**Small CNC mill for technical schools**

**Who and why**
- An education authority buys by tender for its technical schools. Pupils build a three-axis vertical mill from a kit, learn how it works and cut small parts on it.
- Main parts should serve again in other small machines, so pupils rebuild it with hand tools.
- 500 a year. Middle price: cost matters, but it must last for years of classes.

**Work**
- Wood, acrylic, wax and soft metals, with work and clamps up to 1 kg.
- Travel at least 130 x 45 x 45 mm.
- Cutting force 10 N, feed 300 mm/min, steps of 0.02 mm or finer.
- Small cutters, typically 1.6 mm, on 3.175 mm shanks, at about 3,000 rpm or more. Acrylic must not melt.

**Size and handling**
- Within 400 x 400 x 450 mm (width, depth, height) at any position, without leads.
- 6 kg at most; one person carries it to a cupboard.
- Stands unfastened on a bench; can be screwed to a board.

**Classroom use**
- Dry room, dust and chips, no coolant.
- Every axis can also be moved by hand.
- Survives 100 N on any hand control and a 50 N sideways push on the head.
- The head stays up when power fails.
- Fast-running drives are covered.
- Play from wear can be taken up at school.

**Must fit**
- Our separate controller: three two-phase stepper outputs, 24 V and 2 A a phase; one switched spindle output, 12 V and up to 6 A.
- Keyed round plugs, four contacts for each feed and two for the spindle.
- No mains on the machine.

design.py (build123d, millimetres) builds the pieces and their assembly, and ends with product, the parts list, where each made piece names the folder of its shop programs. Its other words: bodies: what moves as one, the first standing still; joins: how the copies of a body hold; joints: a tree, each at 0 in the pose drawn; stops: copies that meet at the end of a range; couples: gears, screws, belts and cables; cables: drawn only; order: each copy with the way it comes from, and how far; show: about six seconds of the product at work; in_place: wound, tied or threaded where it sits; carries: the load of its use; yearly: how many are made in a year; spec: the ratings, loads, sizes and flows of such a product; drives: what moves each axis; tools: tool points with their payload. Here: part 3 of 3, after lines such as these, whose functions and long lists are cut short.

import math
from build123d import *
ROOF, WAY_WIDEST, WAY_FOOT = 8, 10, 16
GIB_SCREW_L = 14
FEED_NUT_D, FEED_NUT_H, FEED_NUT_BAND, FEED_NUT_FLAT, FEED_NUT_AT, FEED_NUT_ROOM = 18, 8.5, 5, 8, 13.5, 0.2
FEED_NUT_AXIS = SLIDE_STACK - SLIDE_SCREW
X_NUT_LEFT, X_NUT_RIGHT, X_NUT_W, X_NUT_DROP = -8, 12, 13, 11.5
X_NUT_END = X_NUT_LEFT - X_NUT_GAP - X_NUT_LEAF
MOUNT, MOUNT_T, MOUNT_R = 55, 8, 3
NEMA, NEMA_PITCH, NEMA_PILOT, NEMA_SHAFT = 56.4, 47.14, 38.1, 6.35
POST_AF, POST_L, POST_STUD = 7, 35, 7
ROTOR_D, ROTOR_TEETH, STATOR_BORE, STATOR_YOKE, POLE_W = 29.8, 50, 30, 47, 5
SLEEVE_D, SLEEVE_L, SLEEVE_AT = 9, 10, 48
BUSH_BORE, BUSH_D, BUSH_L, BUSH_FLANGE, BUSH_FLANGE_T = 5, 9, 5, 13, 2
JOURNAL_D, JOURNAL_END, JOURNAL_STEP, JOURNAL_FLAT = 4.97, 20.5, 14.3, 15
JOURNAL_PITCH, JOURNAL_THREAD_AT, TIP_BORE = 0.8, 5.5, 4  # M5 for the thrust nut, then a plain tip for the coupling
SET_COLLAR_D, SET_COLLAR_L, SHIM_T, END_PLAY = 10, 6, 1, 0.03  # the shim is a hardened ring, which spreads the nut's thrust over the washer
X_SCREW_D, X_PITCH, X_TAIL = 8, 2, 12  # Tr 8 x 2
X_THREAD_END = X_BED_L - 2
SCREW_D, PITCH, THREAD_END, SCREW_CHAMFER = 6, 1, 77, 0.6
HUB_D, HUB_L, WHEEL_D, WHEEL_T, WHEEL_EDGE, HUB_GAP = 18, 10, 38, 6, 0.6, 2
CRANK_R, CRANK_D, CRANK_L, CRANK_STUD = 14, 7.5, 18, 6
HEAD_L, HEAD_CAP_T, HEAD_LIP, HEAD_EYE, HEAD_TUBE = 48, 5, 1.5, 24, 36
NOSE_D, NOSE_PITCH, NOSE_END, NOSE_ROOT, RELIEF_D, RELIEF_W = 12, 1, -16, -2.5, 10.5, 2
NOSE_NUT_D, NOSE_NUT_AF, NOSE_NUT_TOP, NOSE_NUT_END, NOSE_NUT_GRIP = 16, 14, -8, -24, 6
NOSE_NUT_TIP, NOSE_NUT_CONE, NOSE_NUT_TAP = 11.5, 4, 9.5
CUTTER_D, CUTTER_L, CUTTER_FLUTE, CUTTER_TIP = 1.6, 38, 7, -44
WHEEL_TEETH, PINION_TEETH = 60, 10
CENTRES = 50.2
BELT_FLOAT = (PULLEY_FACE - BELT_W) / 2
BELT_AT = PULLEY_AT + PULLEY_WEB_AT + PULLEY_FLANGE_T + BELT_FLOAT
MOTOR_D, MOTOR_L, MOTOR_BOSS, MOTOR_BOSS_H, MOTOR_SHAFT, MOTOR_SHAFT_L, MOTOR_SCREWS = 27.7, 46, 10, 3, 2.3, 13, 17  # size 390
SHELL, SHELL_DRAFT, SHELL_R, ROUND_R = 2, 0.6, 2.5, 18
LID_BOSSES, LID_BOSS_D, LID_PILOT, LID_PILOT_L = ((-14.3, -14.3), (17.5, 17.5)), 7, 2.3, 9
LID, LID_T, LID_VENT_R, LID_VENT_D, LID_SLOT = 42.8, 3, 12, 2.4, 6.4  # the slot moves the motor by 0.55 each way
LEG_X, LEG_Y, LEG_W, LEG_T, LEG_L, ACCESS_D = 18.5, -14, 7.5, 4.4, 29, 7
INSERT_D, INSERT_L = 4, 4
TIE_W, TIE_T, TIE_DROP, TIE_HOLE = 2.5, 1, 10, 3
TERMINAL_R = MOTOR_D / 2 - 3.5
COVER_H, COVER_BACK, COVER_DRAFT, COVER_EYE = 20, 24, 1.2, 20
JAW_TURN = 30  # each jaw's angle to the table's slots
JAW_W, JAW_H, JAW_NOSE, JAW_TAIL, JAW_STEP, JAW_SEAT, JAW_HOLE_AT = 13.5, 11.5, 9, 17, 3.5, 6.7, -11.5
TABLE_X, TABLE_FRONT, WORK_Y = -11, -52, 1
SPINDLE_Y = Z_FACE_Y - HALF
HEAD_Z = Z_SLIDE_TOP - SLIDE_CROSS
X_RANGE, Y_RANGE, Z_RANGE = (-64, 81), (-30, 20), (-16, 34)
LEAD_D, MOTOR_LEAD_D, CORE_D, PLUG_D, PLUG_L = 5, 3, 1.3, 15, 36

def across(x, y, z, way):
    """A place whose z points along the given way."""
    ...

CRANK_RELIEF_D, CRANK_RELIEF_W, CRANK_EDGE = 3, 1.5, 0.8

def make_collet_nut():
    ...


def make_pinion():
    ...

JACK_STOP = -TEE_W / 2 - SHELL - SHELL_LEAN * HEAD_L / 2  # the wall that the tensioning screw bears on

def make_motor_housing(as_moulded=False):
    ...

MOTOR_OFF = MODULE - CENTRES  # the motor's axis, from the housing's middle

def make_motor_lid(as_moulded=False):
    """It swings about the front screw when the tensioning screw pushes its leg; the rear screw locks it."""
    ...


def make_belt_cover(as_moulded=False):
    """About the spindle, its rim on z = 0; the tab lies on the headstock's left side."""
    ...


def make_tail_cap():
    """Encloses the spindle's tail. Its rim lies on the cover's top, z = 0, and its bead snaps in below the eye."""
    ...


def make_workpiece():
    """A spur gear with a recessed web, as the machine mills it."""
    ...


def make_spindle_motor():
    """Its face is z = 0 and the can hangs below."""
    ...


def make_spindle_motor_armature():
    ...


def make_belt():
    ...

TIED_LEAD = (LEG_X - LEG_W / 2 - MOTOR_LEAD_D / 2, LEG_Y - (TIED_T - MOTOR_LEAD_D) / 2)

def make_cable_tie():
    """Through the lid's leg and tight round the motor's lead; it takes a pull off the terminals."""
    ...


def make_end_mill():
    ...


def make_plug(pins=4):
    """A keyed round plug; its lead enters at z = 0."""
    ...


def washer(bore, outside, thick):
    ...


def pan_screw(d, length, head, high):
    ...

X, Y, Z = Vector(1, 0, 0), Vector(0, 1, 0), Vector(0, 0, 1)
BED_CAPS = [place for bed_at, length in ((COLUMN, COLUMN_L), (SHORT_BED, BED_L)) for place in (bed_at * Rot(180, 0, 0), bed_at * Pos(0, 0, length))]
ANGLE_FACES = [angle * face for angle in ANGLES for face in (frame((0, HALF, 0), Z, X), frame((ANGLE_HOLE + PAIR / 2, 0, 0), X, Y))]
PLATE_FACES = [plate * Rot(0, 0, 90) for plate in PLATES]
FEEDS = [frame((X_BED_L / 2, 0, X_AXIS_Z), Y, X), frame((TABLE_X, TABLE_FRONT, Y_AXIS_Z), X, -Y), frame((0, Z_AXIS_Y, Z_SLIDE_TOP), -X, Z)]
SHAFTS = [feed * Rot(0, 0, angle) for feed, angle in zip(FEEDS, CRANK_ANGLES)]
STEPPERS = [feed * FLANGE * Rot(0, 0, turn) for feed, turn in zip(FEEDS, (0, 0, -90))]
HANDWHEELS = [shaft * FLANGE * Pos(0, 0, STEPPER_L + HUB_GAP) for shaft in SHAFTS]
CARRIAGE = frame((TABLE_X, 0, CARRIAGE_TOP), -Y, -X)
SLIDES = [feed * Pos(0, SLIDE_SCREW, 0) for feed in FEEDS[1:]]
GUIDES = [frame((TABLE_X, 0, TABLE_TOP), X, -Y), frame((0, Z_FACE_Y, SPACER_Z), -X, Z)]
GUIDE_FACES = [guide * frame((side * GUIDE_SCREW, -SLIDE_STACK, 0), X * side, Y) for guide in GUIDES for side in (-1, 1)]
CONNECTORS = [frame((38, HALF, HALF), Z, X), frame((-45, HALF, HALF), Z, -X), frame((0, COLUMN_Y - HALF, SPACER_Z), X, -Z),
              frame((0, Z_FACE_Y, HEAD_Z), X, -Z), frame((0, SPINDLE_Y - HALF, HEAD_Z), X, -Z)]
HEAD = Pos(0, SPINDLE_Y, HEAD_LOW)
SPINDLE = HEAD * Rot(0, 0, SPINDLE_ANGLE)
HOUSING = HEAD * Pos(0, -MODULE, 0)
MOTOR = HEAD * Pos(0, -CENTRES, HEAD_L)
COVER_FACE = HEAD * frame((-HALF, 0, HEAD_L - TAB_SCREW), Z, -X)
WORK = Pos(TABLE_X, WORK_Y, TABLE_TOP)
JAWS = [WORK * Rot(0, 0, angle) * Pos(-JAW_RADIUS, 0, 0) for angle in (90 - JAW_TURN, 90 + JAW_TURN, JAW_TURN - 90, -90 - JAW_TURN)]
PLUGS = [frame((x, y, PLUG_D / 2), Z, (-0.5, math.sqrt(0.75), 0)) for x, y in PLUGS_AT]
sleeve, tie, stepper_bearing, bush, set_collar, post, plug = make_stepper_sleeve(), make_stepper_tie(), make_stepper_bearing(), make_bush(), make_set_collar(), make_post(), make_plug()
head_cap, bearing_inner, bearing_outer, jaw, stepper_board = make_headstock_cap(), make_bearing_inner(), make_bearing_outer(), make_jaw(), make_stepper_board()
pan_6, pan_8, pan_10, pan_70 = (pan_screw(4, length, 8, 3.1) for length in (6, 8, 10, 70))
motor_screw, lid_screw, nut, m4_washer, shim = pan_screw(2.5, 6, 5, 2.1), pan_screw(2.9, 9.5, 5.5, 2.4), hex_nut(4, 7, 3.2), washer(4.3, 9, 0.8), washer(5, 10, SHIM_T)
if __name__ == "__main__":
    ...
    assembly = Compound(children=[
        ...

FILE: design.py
        SPINDLE * make_collet_nut(),  # Collet nut-1
        SPINDLE * Pos(0, 0, CUTTER_TIP) * make_end_mill(),  # End mill-1
        HOUSING * make_motor_housing(),  # Motor housing-1
        HOUSING * Pos(0, 0, HEAD_L) * make_motor_lid(),  # Motor lid-1
        *[HOUSING * Pos(x, y, HEAD_L + LID_T) * lid_screw for x, y in LID_BOSSES],  # Lid screw
        HOUSING * across(LEG_X, LEG_Y - INSERT_L / 2, HEAD_L / 2, Y) * washer(3, INSERT_D, INSERT_L),  # Leg insert-1
        HOUSING * across(LEG_X, JACK_STOP - 12, HEAD_L / 2, -Y) * pan_screw(3, 12, 5.6, 2.4),  # Tensioning screw-1
        HOUSING * Pos(0, 0, HEAD_L - TIE_DROP) * make_cable_tie(),  # Cable tie-1
        MOTOR * make_spindle_motor(),  # Spindle motor-1
        MOTOR * make_spindle_motor_armature(),  # Spindle motor armature-1
        *[MOTOR * Pos(side * MOTOR_SCREWS / 2, 0, LID_T) * motor_screw for side in (-1, 1)],  # Motor screw
        HEAD * Pos(0, -CENTRES, BELT_AT - BELT_FLOAT) * Rot(0, 0, -90) * make_pinion(),  # Pinion-1
        HEAD * Pos(0, 0, BELT_AT) * Rot(0, 0, -90) * make_belt(),  # Belt-1
        HEAD * Pos(0, 0, HEAD_L) * make_belt_cover(),  # Belt cover-1
        HEAD * Pos(0, 0, HEAD_L + COVER_H) * make_tail_cap(),  # Tail cap-1
        COVER_FACE * Pos(0, 0, SHELL) * pan_6,  # Cover screw-1
        WORK * Rot(0, 0, JAW_TURN) * make_workpiece(),  # Workpiece-1
        *[at * jaw for at in JAWS],  # Jaw
        *[at * Pos(0, 0, JAW_SEAT) * pan_10 for at in JAWS],  # Jaw screw
        *[at * plug for at in PLUGS[:3]],  # Stepper plug
        PLUGS[3] * make_plug(2),  # Spindle plug-1
    ])


# ---------------------------------------------------------------- product


def copies(name, first, last=None):
    return [f"{name}-{k}" for k in range(first, (last or first) + 1)]


def of_axis(k, **counts):
    """The copies on feed k (0 is X) of pieces that each feed has so many of."""
    return [copy for name, n in counts.items() for copy in copies(name.replace("_", " "), k * n + 1, k * n + n)]


def thread(male, d, pitch, start, end):
    return {"male": male, "d": d, "pitch": pitch, "from": list(start), "to": list(end)}


def made(name, material, finish, **more):
    return {name: {"folder": name.lower().replace(" ", "_"), "material": material, "finish": finish, **more}}


def bought(what, finish, *names, **more):
    return {name: {"bought": what, "finish": finish, **more} for name in names}


def way_of(place, way=Z):
    return [round(v, 4) for v in (place * Pos(way)).position - place.position]


def point_of(place, x=0.0, y=0.0, z=0.0):
    return [round(v, 2) for v in (place * Pos(x, y, z)).position]


def put(names, way=None, travel=20):
    step = {"put": [names] if isinstance(names, str) else names}
    return {**step, "from": list(way), "travel": travel} if way is not None else step


def group(name, *steps):
    return {"group": name, "steps": list(steps)}


def stepper_case(k):
    return of_axis(k, Stepper_front_bell=1, Stepper_stator=1, Stepper_windings=1, Stepper_board=1, Stepper_rear_bell=1, Stepper_sleeve=1, Stepper_tie=4, Stepper_bearing=2)


def feed_fixed(k):
    return stepper_case(k) + of_axis(k, Post=4, Stepper_screw=4, Bush=1, Thrust_washer=1, Coupling_sleeve=2)


def feed_turning(k):
    return [LEAD_SCREWS[k]] + of_axis(k, Set_collar=1, Collar_screw=1, Thrust_shim=1, Thrust_nut=1, Coupling=1, Coupling_screw=2, Stepper_rotor=1, Handwheel=1, Handwheel_screw=1, Crank=1)


def gib_set(k):
    first, last = ((1, 3), (4, 8), (9, 13))[k]
    return copies("Gib screw", first, last), copies("Gib nut", first, last)


def cross_slide(k):
    return of_axis(k - 1, Slide_body=1, Slide_gib=1, Mount_plate=1, Mount_screw=2, Mount_dowel=2) + sum(gib_set(k), []) + feed_fixed(k)


def connector(k):
    return of_axis(k, Plain_wedge=1, Tapped_wedge=1, Connector_screw=1)


def fit_connector(k, travel):
    plain, tapped, screw = connector(k)
    way = way_of(CONNECTORS[k])
    return [group(f"connector {k + 1}", put(tapped), put(plain, way), put(screw, way, 30)), put(f"@connector {k + 1}", way, travel)]


def on_its_nut(piece, nut_name, face, *fixings):
    """The screws are started in the nut first; then all slide along the upright slot as one, and nothing can drop."""
    return group(piece, put(piece), put(nut_name, way_of(face, -Z)), *[put(names, way_of(face), 10) for names in fixings])


def fit_plate(k, travel):
    name = f"Stabilising plate-{k + 1}"
    return [on_its_nut(name, f"Clamping plate-{k + 5}", PLATE_FACES[k], of_axis(k, Plate_screw=2)), put("@" + name, -Z, travel)]


def fit_angle(k):
    name = f"Angle-{k + 1}"
    return [on_its_nut(name, f"Clamping plate-{2 * k + 1}", ANGLE_FACES[2 * k], of_axis(2 * k, Angle_washer=2), of_axis(2 * k, Angle_screw=2)), put("@" + name, -Z, 55)]


def fit_gib(k, body, strip, place):
    screws, nuts = gib_set(k)
    return [put(body), put(strip, way_of(place), 105), put(screws, way_of(place, X)), put(nuts, way_of(place, X))]


def fit_lead_screw(k, plate_name, screws, travel):
    """Screw, collar, plate and bush; then the self-locking nut sets the end play, and the coupling goes over it."""
    out, radial = way_of(FEEDS[k]), way_of(SHAFTS[k], X)
    collar, collar_screw, bush_name, first, _ = of_axis(k, Set_collar=1, Collar_screw=1, Bush=1, Coupling_screw=2)
    return [group(f"lead screw {k + 1}", put(LEAD_SCREWS[k]), put(collar, out, 30), put(collar_screw, radial)), put(f"@lead screw {k + 1}", out, travel),
            group(f"mount {k + 1}", put(plate_name), put(bush_name, way_of(FEEDS[k], -Z))), put(f"@mount {k + 1}", out, 30), put(screws, out),
            *[put(name, out) for name in of_axis(k, Thrust_washer=1, Thrust_shim=1, Thrust_nut=1, Coupling=1)], put(first, radial, 8)]


def fit_stepper(k):
    """The coupling centres the motor before its flange is screwed down."""
    out, radial = way_of(FEEDS[k]), way_of(SHAFTS[k], X)
    return [put(of_axis(k, Post=4), out), put(stepper_case(k) + of_axis(k, Stepper_rotor=1), out, 30), put(f"Coupling screw-{2 * k + 2}", radial, 8),
            put(of_axis(k, Stepper_screw=4), out, 65), put(of_axis(k, Handwheel=1), out), put(of_axis(k, Handwheel_screw=1), radial, 8), put(of_axis(k, Crank=1), out)]


def fit_sleeve(k):
    """Its halves snap on from both sides, once the feed stands in its place."""
    return [put(name, way_of(FEEDS[k], X * side), 35) for name, side in zip(of_axis(k, Coupling_sleeve=2), (-1, 1))]


def fit_guide(k, nut_travel):
    up, faces = way_of(GUIDES[k], Y), GUIDE_FACES[2 * k:2 * k + 2]
    name = f"guide {k + 1}"
    return [*[put(f"Slot nut-{2 * k + 1 + n}", way_of(face, X), nut_travel) for n, face in enumerate(faces)],
            group(name, put(f"Guide-{k + 1}"), put(f"Feed nut-{k + 1}", way_of(GUIDES[k], -Y)), put(f"Feed nut screw-{k + 1}", up)),
            put("@" + name, up), put(of_axis(k, Guide_screw=2), up)]


def fit_cross_slide(k):
    out, back = way_of(FEEDS[k]), way_of(FEEDS[k], -Z)
    return [group(f"slide {k}", *fit_gib(k, f"Slide body-{k}", f"Slide gib-{k}", SLIDES[k - 1]), put(of_axis(k - 1, Mount_dowel=2), out)), put(f"@slide {k}", out, 80),
            *fit_lead_screw(k, f"Mount plate-{k}", of_axis(k - 1, Mount_screw=2), 85), put(f"Stop washer-{k}", back, 40), put(f"Stop screw-{k}", back, 45), *fit_stepper(k)]


def fit_caps(first):
    return [step for k in (first, first + 1) for step in (put(f"Bed cap-{k + 1}", way_of(BED_CAPS[k])), put(of_axis(k, Bed_cap_screw=2), way_of(BED_CAPS[k])))]


def lead(body, *points):
    return [[body, list(point)] for point in points]


def in_housing(*points):
    return lead("head", *[point_of(HOUSING, *point) for point in points])


def lead_start(body, k):
    """From the windings out through the sleeve."""
    return [[body, point_of(STEPPERS[k], x, 0, SLEEVE_AT), way_of(STEPPERS[k], X)] for x in (STATOR_YOKE / 2 - 1, NEMA / 2 + SLEEVE_L)]


def lead_end(k):
    return [["frame", point_of(PLUGS[k], z=z), way_of(PLUGS[k])] for z in (-6, 10)]


LEAD_SCREWS = ["X lead screw-1", "Slide lead screw-1", "Slide lead screw-2"]
STEPPER = "NEMA 23 hybrid stepper motor, 56 x 54, double shaft 6.35, 1.8 degrees, 2 A, 0.9 N m"
SPINDLE_BEARING = "ball bearing 6001-2RS with low-friction seals (2RSL), 12 x 28 x 8"
DC_MOTOR = "brushed DC motor 390 with internal fan, 12 V, 20000 rpm, 6 A"
PROFILE, PLATE_STOCK, TURNING_STEEL = "aluminium 6063-T6", "aluminium 6061-T6", "free-cutting steel 11SMnPb30"
BLACK, NATURAL = "black anodised", "aluminium"
MOTOR_PLASTIC = "PA6-GF30 V0"
JOURNAL_THREAD = thread(True, BUSH_BORE, JOURNAL_PITCH, (0, 0, JOURNAL_STEP), (0, 0, JOURNAL_THREAD_AT))

product = {
    "name": "Modular three-axis desktop mill",
    "yearly": 500,
    "pieces": {
        **made("Column", PROFILE, BLACK), **made("Short bed", PROFILE, BLACK), **made("X bed", PROFILE, BLACK),
        **made("Bed cap", "ABS", "black plastic"),
        **made("Angle", "steel DC01", "black paint"),
        **made("Stabilising plate", "aluminium 5052-H32", BLACK),
        **made("Clamping plate", "steel DC01", "zinc steel"), **made("Slot nut", "steel DC01", "zinc steel"),
        **made("Plain wedge", PROFILE, NATURAL), **made("Tapped wedge", PROFILE, NATURAL), **made("Spacer", PROFILE, NATURAL),
        **made("X mount plate", PLATE_STOCK, NATURAL), **made("End plate", PLATE_STOCK, NATURAL), **made("Mount plate", PLATE_STOCK, NATURAL),
        **made("Carriage", PROFILE, NATURAL), **made("Slide body", PROFILE, NATURAL), **made("Guide", PROFILE, NATURAL),
        **made("Carriage gib", "acetal (POM)", "black plastic"), **made("Slide gib", "acetal (POM)", "black plastic"),
        **made("X nut", "brass C360", "brass", threads=[thread(False, X_SCREW_D, X_PITCH, (X_NUT_END, 0, 0), (X_NUT_RIGHT, 0, 0))]),
        **made("Feed nut", "brass C360", "brass", threads=[thread(False, SCREW_D, PITCH, (-FEED_NUT_FLAT, 0, FEED_NUT_AXIS), (FEED_NUT_D / 2, 0, FEED_NUT_AXIS))]),
        **made("X lead screw", "steel C45", "steel", threads=[thread(True, X_SCREW_D, X_PITCH, (0, 0, -SET_COLLAR_L), (0, 0, -X_THREAD_END)), JOURNAL_THREAD]),
        **made("Slide lead screw", "steel C45", "steel", threads=[thread(True, SCREW_D, PITCH, (0, 0, -SET_COLLAR_L), (0, 0, -THREAD_END)), JOURNAL_THREAD]),
        **made("Coupling", TURNING_STEEL, "blackened steel"),
        **made("Coupling sleeve", "ABS", "black plastic"),
        **made("Handwheel", PLATE_STOCK, NATURAL, threads=[thread(False, 4, 0.7, (CRANK_R, 0, HUB_L), (CRANK_R, 0, HUB_L + WHEEL_T))]),
        **made("Crank", TURNING_STEEL, "blackened steel", threads=[thread(True, 4, 0.7, (0, 0, -CRANK_RELIEF_W), (0, 0, -CRANK_STUD))]),
        **made("Headstock", PROFILE, NATURAL), **made("Headstock cap", PLATE_STOCK, NATURAL),
        **made("Spindle", "steel C45", "steel", threads=[thread(True, NOSE_D, NOSE_PITCH, (0, 0, NOSE_END), (0, 0, NOSE_ROOT - RELIEF_W))]),
        **made("Bearing sleeve", TURNING_STEEL, "steel"),
        **made("Spindle wheel", "acetal (POM)", "black plastic"), **made("Wheel flange", "steel DC01", "zinc steel"), **made("Pinion", "brass C360", "brass"),
        **made("Collet", "alloy steel 42CrMo4", "steel"),
        **made("Collet nut", TURNING_STEEL, "blackened steel", threads=[thread(False, NOSE_D, NOSE_PITCH, (0, 0, NOSE_NUT_TOP), (0, 0, NOSE_NUT_TOP - NOSE_NUT_TAP))]),
        **made("Motor housing", MOTOR_PLASTIC, "#2c2c2e plastic"), **made("Motor lid", MOTOR_PLASTIC, "#2c2c2e plastic"), **made("Belt cover", "ABS", "#2c2c2e plastic"),
        **made("Tail cap", "acetal (POM)", "black plastic"),
        **made("Jaw", "PA6-GF30", "black plastic"),
        **bought("workpiece of orange acrylic, 54 x 6", "#f07820 plastic", "Workpiece", material="acrylic", grams=11, prop=True),  # the user's own work, not a part that is sold
        **bought("ISO7045 M4x6", "zinc steel", "Cover screw"), **bought("ISO7045 M4x8", "zinc steel", "Angle screw", "Plate screw"),
        **bought("ISO7045 M4x10", "zinc steel", "Bed cap screw", "Headstock screw", "Jaw screw"), **bought("ISO7380 M4x4", "blackened steel", "X nut screw"),
        **bought("long pan head machine screw M4 x 70", "zinc steel", "Long bolt", material="steel", grams=7.5, threads=[thread(True, 4, 0.7, (0, 0, 0), (0, 0, -70))]),
        **bought("spacer ring 3.2 x 7 x 2, steel", "zinc steel", "Stop washer", material="steel", grams=0.5),
        **bought("ISO4762 M3x8", "blackened steel", "Stop screw"), **bought("ISO7045 M3x12", "zinc steel", "Tensioning screw"),
        **bought("ISO7045 M2.5x6", "zinc steel", "Motor screw"), **bought("TAPPING 2.9x9.5", "zinc steel", "Lid screw"),
        **bought("ISO4762 M4x10", "blackened steel", "Stepper screw", "End plate screw"), **bought("ISO4762 M4x12", "zinc steel", "X mount screw", "Guide screw"),
        **bought("ISO4762 M3x12", "blackened steel", "Mount screw"), **bought("ISO4762 M3x25", "blackened steel", "Connector screw"),
        **bought("ISO4762 M3x20", "blackened steel", "Take-up screw"), **bought("ISO2338 3x8", "steel", "Mount dowel"), **bought("ISO7040 M5", "zinc steel", "Thrust nut"),
        # Set screws, stop screws, the X nut's screws and the cranks go in with a medium thread lock, which is not listed as a join
        **bought("ISO4026 M3x3", "blackened steel", "Feed nut screw", "Collar screw"), **bought("ISO4026 M4x4", "blackened steel", "Coupling screw"),
        **bought("ISO4026 M4x5", "blackened steel", "Handwheel screw"),
        **bought("dog-point set screw ISO 4028 M4 x 14", "zinc steel", "Gib screw", material="steel", grams=1.1, threads=[thread(True, 4, 0.7, (0, 0, 0), (0, 0, 2 - GIB_SCREW_L))]),
        **bought("ISO4032 M4", "zinc steel", "Gib nut"), **bought("ISO10511 M4", "zinc steel", "Lock nut"), **bought("ISO7089 M4", "zinc steel", "Angle washer", "Bolt washer"),
        **bought("flanged sintered bush 5 x 9 x 5, flange 13 x 2", "bronze", "Bush", material="sintered bronze SINT-A50, oil-soaked", grams=2.4),
        **bought("sintered thrust washer 5.1 x 12 x 1", "bronze", "Thrust washer", material="sintered bronze SINT-A50, oil-soaked", grams=0.6),
        **bought("set collar DIN 705 A 5", "steel", "Set collar", material="steel", grams=2.7, threads=[thread(False, 3, 0.5, (BUSH_BORE / 2, 0, SET_COLLAR_L / 2), (SET_COLLAR_D / 2, 0, SET_COLLAR_L / 2))]),
        **bought("support ring DIN 988 S 5 x 10 x 1, hardened and ground", "steel", "Thrust shim", material="spring steel", grams=0.5),
        **bought("male-female hexagon standoff M4 x 35 + 7, 7 across flats, steel", "zinc steel", "Post", material="steel", grams=11.5,
                 threads=[thread(True, 4, 0.7, (0, 0, 0), (0, 0, -POST_STUD)), thread(False, 4, 0.7, (0, 0, POST_L), (0, 0, POST_L - 8))]),
        **bought(STEPPER, "aluminium", "Stepper front bell", "Stepper rear bell", material="die-cast aluminium", grams=55),
        **bought(STEPPER, "#303032 paint", "Stepper stator", material="laminated steel", grams=290),
        **bought(STEPPER, "copper", "Stepper windings", material="copper", grams=70),
        **bought(STEPPER, "green plastic", "Stepper board", material="FR4", grams=0.4),
        **bought(STEPPER, "steel", "Stepper rotor", material="steel", grams=155),
        **bought(STEPPER, "steel", "Stepper bearing", material="steel", grams=7),
        **bought(STEPPER, "zinc steel", "Stepper tie", material="steel", grams=2.5),
        **bought(STEPPER, "#3a3a3e rubber", "Stepper sleeve", material="PVC", grams=1),
        **bought(SPINDLE_BEARING, "steel", "Bearing outer ring", material="steel", grams=15),  # with its balls and seals
        **bought(SPINDLE_BEARING, "steel", "Bearing inner ring", material="steel", grams=7),
        **bought("shaft circlip DIN 471 12 x 1, groove 11.5 x 1.1", "blackened steel", "Circlip", material="spring steel", grams=0.5),
        **bought("bore circlip DIN 472 28 x 1.2, groove 29.4 x 1.3", "blackened steel", "Bore circlip", material="spring steel", grams=1.8),
        **bought("shim ring 20 x 28 x 1, steel, DIN 988", "steel", "Bearing shim", material="steel", grams=2.4),
        **bought("wave spring washer for bearing 6001, 27.6 x 23 x 0.3, 40 N", "steel", "Wave washer", material="spring steel", grams=0.4, flexible=True),
        **bought("end mill 1.6, shank 3.175 x 38", "steel", "End mill", material="high-speed steel", grams=1.8),
        **bought(DC_MOTOR, "zinc steel", "Spindle motor", material="steel", grams=60,
                 threads=[thread(False, 2.5, 0.45, (side * MOTOR_SCREWS / 2, 0, 0), (side * MOTOR_SCREWS / 2, 0, -3.5)) for side in (-1, 1)]),
        **bought(DC_MOTOR, "steel", "Spindle motor armature", material="steel", grams=35),
        **bought("timing belt MXL, 4.8 wide, endless, 87 teeth", "black rubber", "Belt", material="rubber", grams=1, flexible=True),  # runs round both wheels, but is carried by the head
        **bought("knurled brass heat-set insert M3 x 4, for a hole of 4", "brass", "Leg insert", material="brass", grams=0.2, threads=[thread(False, 3, 0.5, (0, 0, 0), (0, 0, INSERT_L))]),
        **bought("cable tie 2.5 x 100, nylon", "black plastic", "Cable tie", material="PA6", grams=0.2, flexible=True),
        **bought("keyed round plug, 4 contacts, 125 V, 5 A", "nickel", "Stepper plug", material="zinc alloy", grams=13),
        **bought("keyed round plug, 2 contacts, 125 V, 7 A", "nickel", "Spindle plug", material="zinc alloy", grams=13),
    },
    "bodies": {
        "frame": ["Column-1", "Short bed-1", "X bed-1"],
        "carriage": ["Carriage-1", "Carriage gib-1", "X nut-1", "X nut screw-1", "Take-up screw-1", *sum(gib_set(0), []), *of_axis(0, Guide=1, Guide_screw=2, Slot_nut=2, Feed_nut=1, Feed_nut_screw=1)],
        "table": [*cross_slide(1), "Workpiece-1", *copies("Jaw", 1, 4), *copies("Jaw screw", 1, 4), *copies("Slot nut", 6, 9)],
        "head": [*cross_slide(2), *connector(3), *connector(4), "Stabilising plate-3", "Clamping plate-7", *copies("Plate screw", 5, 8), "Headstock-1", *copies("Headstock cap", 1, 2),
                 *copies("Headstock screw", 1, 8), *copies("Bearing outer ring", 1, 2), *copies("Bore circlip", 1, 2), "Bearing shim-1", "Wave washer-1",
                 "Motor housing-1", "Motor lid-1", *copies("Lid screw", 1, 2), "Tensioning screw-1", "Leg insert-1", "Cable tie-1",
                 "Spindle motor-1", *copies("Motor screw", 1, 2), "Belt-1", "Belt cover-1", "Tail cap-1", "Cover screw-1", "Slot nut-5"],
        "x screw": feed_turning(0), "y screw": feed_turning(1) + of_axis(0, Stop_washer=1, Stop_screw=1), "z screw": feed_turning(2) + of_axis(1, Stop_washer=1, Stop_screw=1),
        "spindle": ["Spindle-1", *copies("Bearing inner ring", 1, 2), "Bearing sleeve-1", "Spindle wheel-1", "Wheel flange-1", *copies("Circlip", 1, 2), "Collet-1", "Collet nut-1", "End mill-1"],
        "armature": ["Spindle motor armature-1", "Pinion-1"],
    },

    "joins": [
        *[[pin, f"Slide body-{k + 1}", "press"] for k in (0, 1) for pin in of_axis(k, Mount_dowel=2)],
        ["Bush-1", "X mount plate-1", "press"], ["Bush-2", "Mount plate-1", "press"], ["Bush-3", "Mount plate-2", "press"], ["Bush-4", "End plate-1", "press"],
        *[[ring, "Spindle-1", "press"] for ring in copies("Bearing inner ring", 1, 2)],
        ["Pinion-1", "Spindle motor armature-1", "press"], ["Cable tie-1", "Motor lid-1", "tie"],
        *[[f"Coupling sleeve-{k // 2 + 1}", f"Post-{k + 1}", "snap"] for k in range(12)],  # each half springs over two posts
        ["Tail cap-1", "Belt cover-1", "snap"],
        ["Collet-1", "End mill-1", "clamp"],  # closed by the nut and the spindle's cone, not by a screw across its slits
        # The circlips are sprung with pliers and let into their grooves
        *[[clip, "Spindle-1", "snap"] for clip in copies("Circlip", 1, 2)], *[[clip, "Headstock-1", "snap"] for clip in copies("Bore circlip", 1, 2)],
        ["Leg insert-1", "Motor lid-1", "press"],  # pressed in hot, so that the nylon flows into its knurl, which is not drawn
        # Each connector is a wedge clamp, not a collar: its two halves pull two modules together by their slots' lips, and friction holds.
        # Its screw takes 0.6 N m between metal modules and 0.3 N m on the glass-filled lips of the motor housing (29 MPa; it slips at 120 N).
        *[[f"Plain wedge-{k + 1}", module, "clamp"] for k, module in enumerate(("Short bed-1", "Short bed-1", "Spacer-1", "Slide body-2", "Headstock-1"))],
    ],
    # The belt's tension, the gibs and the places of the modules in their slots are set once and clamped; they stand here as fixed
    "joints": [
        {"name": "x", "type": "slide", "on": "frame", "moves": "carriage", "at": point_of(CARRIAGE, y=-WAY_WIDEST), "axis": [1, 0, 0], "range": list(X_RANGE)},
        {"name": "y", "type": "slide", "on": "carriage", "moves": "table", "at": point_of(GUIDES[0], y=-WAY_WIDEST), "axis": [0, 1, 0], "range": list(Y_RANGE)},
        {"name": "z", "type": "slide", "on": "frame", "moves": "head", "at": point_of(GUIDES[1], y=-WAY_WIDEST), "axis": [0, 0, 1], "range": list(Z_RANGE)},
        *[{"name": name, "type": "hinge", "on": on, "moves": name, "at": point_of(feed, z=MOUNT_T / 2), "axis": way_of(feed)}
          for name, on, feed in zip(("x screw", "y screw", "z screw"), ("frame", "table", "head"), FEEDS)],
        {"name": "spindle", "type": "hinge", "on": "head", "moves": "spindle", "at": [0, SPINDLE_Y, HEAD_Z], "axis": [0, 0, -1]},
        {"name": "armature", "type": "hinge", "on": "head", "moves": "armature", "at": point_of(MOTOR), "axis": [0, 0, -1]},
    ],
    # To the right the X nut's toe meets the mount plate, while the table's gib screws are still 0.9 clear of it.
    "stops": [{"joint": "y", "at": Y_RANGE[0], "between": ["Stop washer-1", "Feed nut-1"]}, {"joint": "y", "at": Y_RANGE[1], "between": ["Set collar-2", "Guide-1"]},
              {"joint": "z", "at": Z_RANGE[0], "between": ["Set collar-3", "Guide-2"]}, {"joint": "z", "at": Z_RANGE[1], "between": ["Stop washer-2", "Feed nut-2"]},
              {"joint": "x", "at": X_RANGE[0], "between": ["Carriage-1", "End plate-1"]}, {"joint": "x", "at": X_RANGE[1], "between": ["X nut-1", "X mount plate-1"]}],
    "couples": [
        {"follows": "x screw", "drive": "x", "ratio": -360 / X_PITCH, "between": [LEAD_SCREWS[0], "X nut-1"]},
        {"follows": "y screw", "drive": "y", "ratio": -360 / PITCH, "between": [LEAD_SCREWS[1], "Feed nut-1"]},
        {"follows": "z screw", "drive": "z", "ratio": 360 / PITCH, "between": [LEAD_SCREWS[2], "Feed nut-2"]},
        {"follows": "armature", "drive": "spindle", "between": ["Pinion-1", "Spindle wheel-1"], "belt": "Belt-1", "ratio": WHEEL_TEETH / PINION_TEETH},
    ],
    # A stepper gives 0.45 N m running and 0.9 N m holding; the 8 x 2 screw passes 24% of it on, the M6 screws 15%. Full speed is 300 mm/min.
    # The forces are those at the nuts: after the drag of the ways about 200 N (X) and 290 N (Y, Z) are left at the work, for a cut of 10 N.
    "drives": [
        {"joint": "x", "by": ["Stepper stator-1", "Stepper rotor-1"], "rated": 330, "peak": 660, "speed": 5},
        {"joint": "y", "by": ["Stepper stator-2", "Stepper rotor-2"], "rated": 420, "peak": 840, "speed": 5},
        {"joint": "z", "by": ["Stepper stator-3", "Stepper rotor-3"], "rated": 420, "peak": 840, "speed": 5},
        {"joint": "spindle", "by": ["Spindle motor-1", "Spindle motor armature-1"], "rated": 0.05, "peak": 0.17, "speed": 20000},
    ],
    "tools": [{"on": "End mill-1", "at": point_of(HEAD, z=CUTTER_TIP), "payload_kg": 0}, {"on": "Slide body-1", "at": point_of(WORK), "payload_kg": 1}],
    # Rails, both from the separate controller, whose stop button halts the feeds and opens the spindle relay:
    #   24 V, 2 A a phase, from one chopper driver each: X, Y and Z stepper, by a four-core lead of 0.34 mm2 and a keyed 5 A plug
    #   12 V, 2 A running and limited there to 6 A, through the spindle relay and a 2.5 A slow fuse that ends a stall: spindle motor, by a two-core lead of 0.5 mm2 and a keyed 7 A plug
    # The machine has no mains, brake, encoder, limit switch, fan or control board of its own. The slack for the travels lies behind the column.
    "cables": [
        {"d": LEAD_D, "finish": "#3a3a3e rubber", "through": lead_start("frame", 0) + lead("frame", (187, 58, 30), (170, 70, 14), (145, 66, 4), (115, 60, 3), (90, 70, 3), (66, 100, 3), (36, 130, 3), (12, 143, 5)) + lead_end(0)},
        {"d": LEAD_D, "finish": "#3a3a3e rubber", "through": lead_start("table", 1) + lead("table", (41, -137, 49), (45, -124, 39), (37, -112, 28), (18, -103, 18)) + lead("carriage", (-20, -84, 7))
         + lead("frame", (-90, -52, 3), (-122, -10, 3), (-116, 50, 3), (-114, 100, 3), (-124, 148, 3), (-118, 169, 3), (-99, 178, 3), (-80, 165, 3), (-76, 140, 3), (-73, 122, 3), (-64, 110, 3), (-47, 108, 3), (-33, 121, 3), (-31, 141, 5)) + lead_end(2)},
        {"d": LEAD_D, "finish": "#3a3a3e rubber", "through": lead_start("head", 2) + lead("head", (-12, 118, 314)) + lead("frame", (-30, 158, 262), (-42, 182, 170), (-26, 158, 90), (-14, 146, 42), (-19, 162, 14)) + lead_end(1)},
        {"d": MOTOR_LEAD_D, "finish": "black rubber",
         "through": in_housing((*TIED_LEAD, 12), (*TIED_LEAD, 26), (*TIED_LEAD, 34), (*TIED_LEAD, HEAD_L - TIE_DROP), (12, -15.5, 44), (8.5, -18.2, 48.5), (3.7, -21.8, 50.2), (-2.5, -25.6, 50.3), (-10, -27.4, 50), (-21.8, -21.8, 48), (-26.8, -13.5, 47), (-28.2, -5, 46), (-32, 20, 42), (-40, 60, 28))
         + lead("frame", (-50, 70, 110), (-60, 120, 84), (-56, 150, 44), (-62, 178, 12)) + lead_end(3)},
        {"d": CORE_D, "finish": "red rubber", "through": in_housing((TIED_LEAD[0] - 0.5, TIED_LEAD[1] - 0.5, 12), (10.5, -13.5, 4), (6, -12, -0.3), (0.3, MOTOR_OFF - TERMINAL_R, -0.5))},
        {"d": CORE_D, "finish": "black rubber", "through": in_housing((TIED_LEAD[0] + 0.5, TIED_LEAD[1] + 0.5, 12), (12.6, -10.5, 3), (11, -3, -0.4), (7, 7, -0.5), (0.3, MOTOR_OFF + TERMINAL_R, -0.5))},
    ],
    "order": [
        # base, long slide and cross slide; the X stepper follows the connectors, whose screws it would hide
        put("Short bed-1"), *fit_caps(2), put("Clamping plate-2", X, 50), put("Clamping plate-4", -X, 50),
        group("slides", put("X bed-1"), group("end", put("End plate-1"), put("Bush-4", -X)), put("@end", -X), put(copies("End plate screw", 1, 4), -X),
              group("carriage", *fit_gib(0, "Carriage-1", "Carriage gib-1", CARRIAGE), put("X nut-1", -Z), put("X nut screw-1", Z), put("Take-up screw-1", -X, 25)), put("@carriage", X, 140),
              *fit_lead_screw(0, "X mount plate-1", copies("X mount screw", 1, 4), 220), *fit_guide(0, 30), *fit_cross_slide(1)),
        put("@slides", -Y, 60), *fit_connector(0, 90), *fit_connector(1, 90), *fit_stepper(0), *fit_sleeve(0), *fit_sleeve(1),
        # work
        *[put(name, Y, 90 if k < 2 else 35) for k, name in enumerate(copies("Slot nut", 6, 9))],
        put("Workpiece-1", Z), put(copies("Jaw", 1, 4), Z), put(copies("Jaw screw", 1, 4), Z),
        # column, vertical slide and head, built aside while a driver reaches their connectors from below
        group("column", put("Column-1"), *fit_caps(0),
              group("vertical slide", put("Spacer-1"), *fit_guide(1, 30), *fit_cross_slide(2)), put("@vertical slide", -Y), *fit_connector(2, 205),
              *fit_plate(0, 210), *fit_plate(1, 210), put("Bolt washer-1", X), put("Long bolt-1", X, 75), put("Bolt washer-2", -X), put("Lock nut-1", -X),
              group("head", put("Spindle-1"), put(["Bearing outer ring-1", "Bearing inner ring-1"], Z, 80), put("Bearing sleeve-1", Z, 72),
                    group("headstock", put("Headstock-1"), put("Bore circlip-1", -Z), put("Bore circlip-2", Z)), put("@headstock", Z, 80),
                    put("Headstock cap-1", -Z, 25), put(copies("Headstock screw", 1, 4), -Z),
                    put("Bearing shim-1", Z, 45), put("Wave washer-1", Z, 45), put(["Bearing outer ring-2", "Bearing inner ring-2"], Z, 42), put("Circlip-2", Z, 35),
                    put("Headstock cap-2", Z, 38), put(copies("Headstock screw", 5, 8), Z), put("Spindle wheel-1", Z, 34),
                    group("motor unit", put("Motor housing-1"),
                          group("motor", put(["Spindle motor-1", "Spindle motor armature-1"]), put("Pinion-1", Z),
                                group("lid", put("Motor lid-1"), put("Leg insert-1", Y)), put("@lid", Z, 45), put(copies("Motor screw", 1, 2), Z),
                                {"put": ["Cable tie-1"], "in_place": "tied"}),
                          put("@motor", Z, 55), put(copies("Lid screw", 1, 2), Z), put("Tensioning screw-1", -Y)),
                    put("@motor unit", -Y), *fit_connector(4, 48), put("Belt-1", Z, 25), put("Wheel flange-1", Z), put("Circlip-1", Z),
                    put("Collet-1", -Z), put("Collet nut-1", -Z), put("End mill-1", -Z, 42)),
              put("@head", -Y), *fit_connector(3, 48), *fit_plate(2, 55), put(copies("Plate screw", 7, 8), X), *fit_angle(0), *fit_angle(1)),
        put("@column", Y, 40), *[put(of_axis(k, **{name: 2}), Y, 10) for k in (1, 3) for name in ("Angle_washer", "Angle_screw")], *fit_sleeve(2),
        # the cover's screw is only eased for service: cover, screw and nut come off as one
        on_its_nut("Belt cover-1", "Slot nut-5", COVER_FACE, "Cover screw-1"), {"put": ["@Belt cover-1"], "path": [[0, 0, 30], [-60, 0, 0]]},
        put("Tail cap-1", Z),
        put([*copies("Stepper plug", 1, 3), "Spindle plug-1"], Z),
    ],
    "show": [
        {"move": {"z": 30}, "seconds": 0.8},
        {"move": {"x": 75, "y": -25}, "seconds": 1},
        {"move": {"x": -TABLE_X - 14, "y": SPINDLE_Y - WORK_Y}, "seconds": 1},
        {"move": {"z": -13.5, "spindle": 1440}, "seconds": 1},
        *[{"move": {"x": -TABLE_X - 14 * math.cos(math.radians(a)), "y": SPINDLE_Y - WORK_Y - 14 * math.sin(math.radians(a)), "spindle": 1440 + 12 * a}, "seconds": 0.2, "steady": True} for a in range(30, 361, 30)],
        {"move": {"z": 0, "spindle": 6480}, "seconds": 0.6},
        {"move": {"x": 0, "y": 0}, "seconds": 0.4},
    ],
    "carries": [{"on": ["Slide body-1"], "newtons": 10}],
    # For hard work the bottom slots of the beds take the screws of a base board, which is not part of the machine.
    "spec": {"grams": 5000, "volts": 24, "size": [343, None, 363],
             "loads": [{"on": "End mill-1", "newtons": 10, "way": [1, 0, 0], "at": point_of(HEAD, z=CUTTER_TIP)}, {"on": "Motor housing-1", "newtons": 50, "way": [1, 0, 0]},
                       *[{"on": crank, "newtons": 100, "way": way_of(wheel, Y), "at": point_of(wheel, CRANK_R, 0, HUB_L + WHEEL_T + CRANK_L / 2)} for crank, wheel in zip(copies("Crank", 1, 3), HANDWHEELS)]]},
}
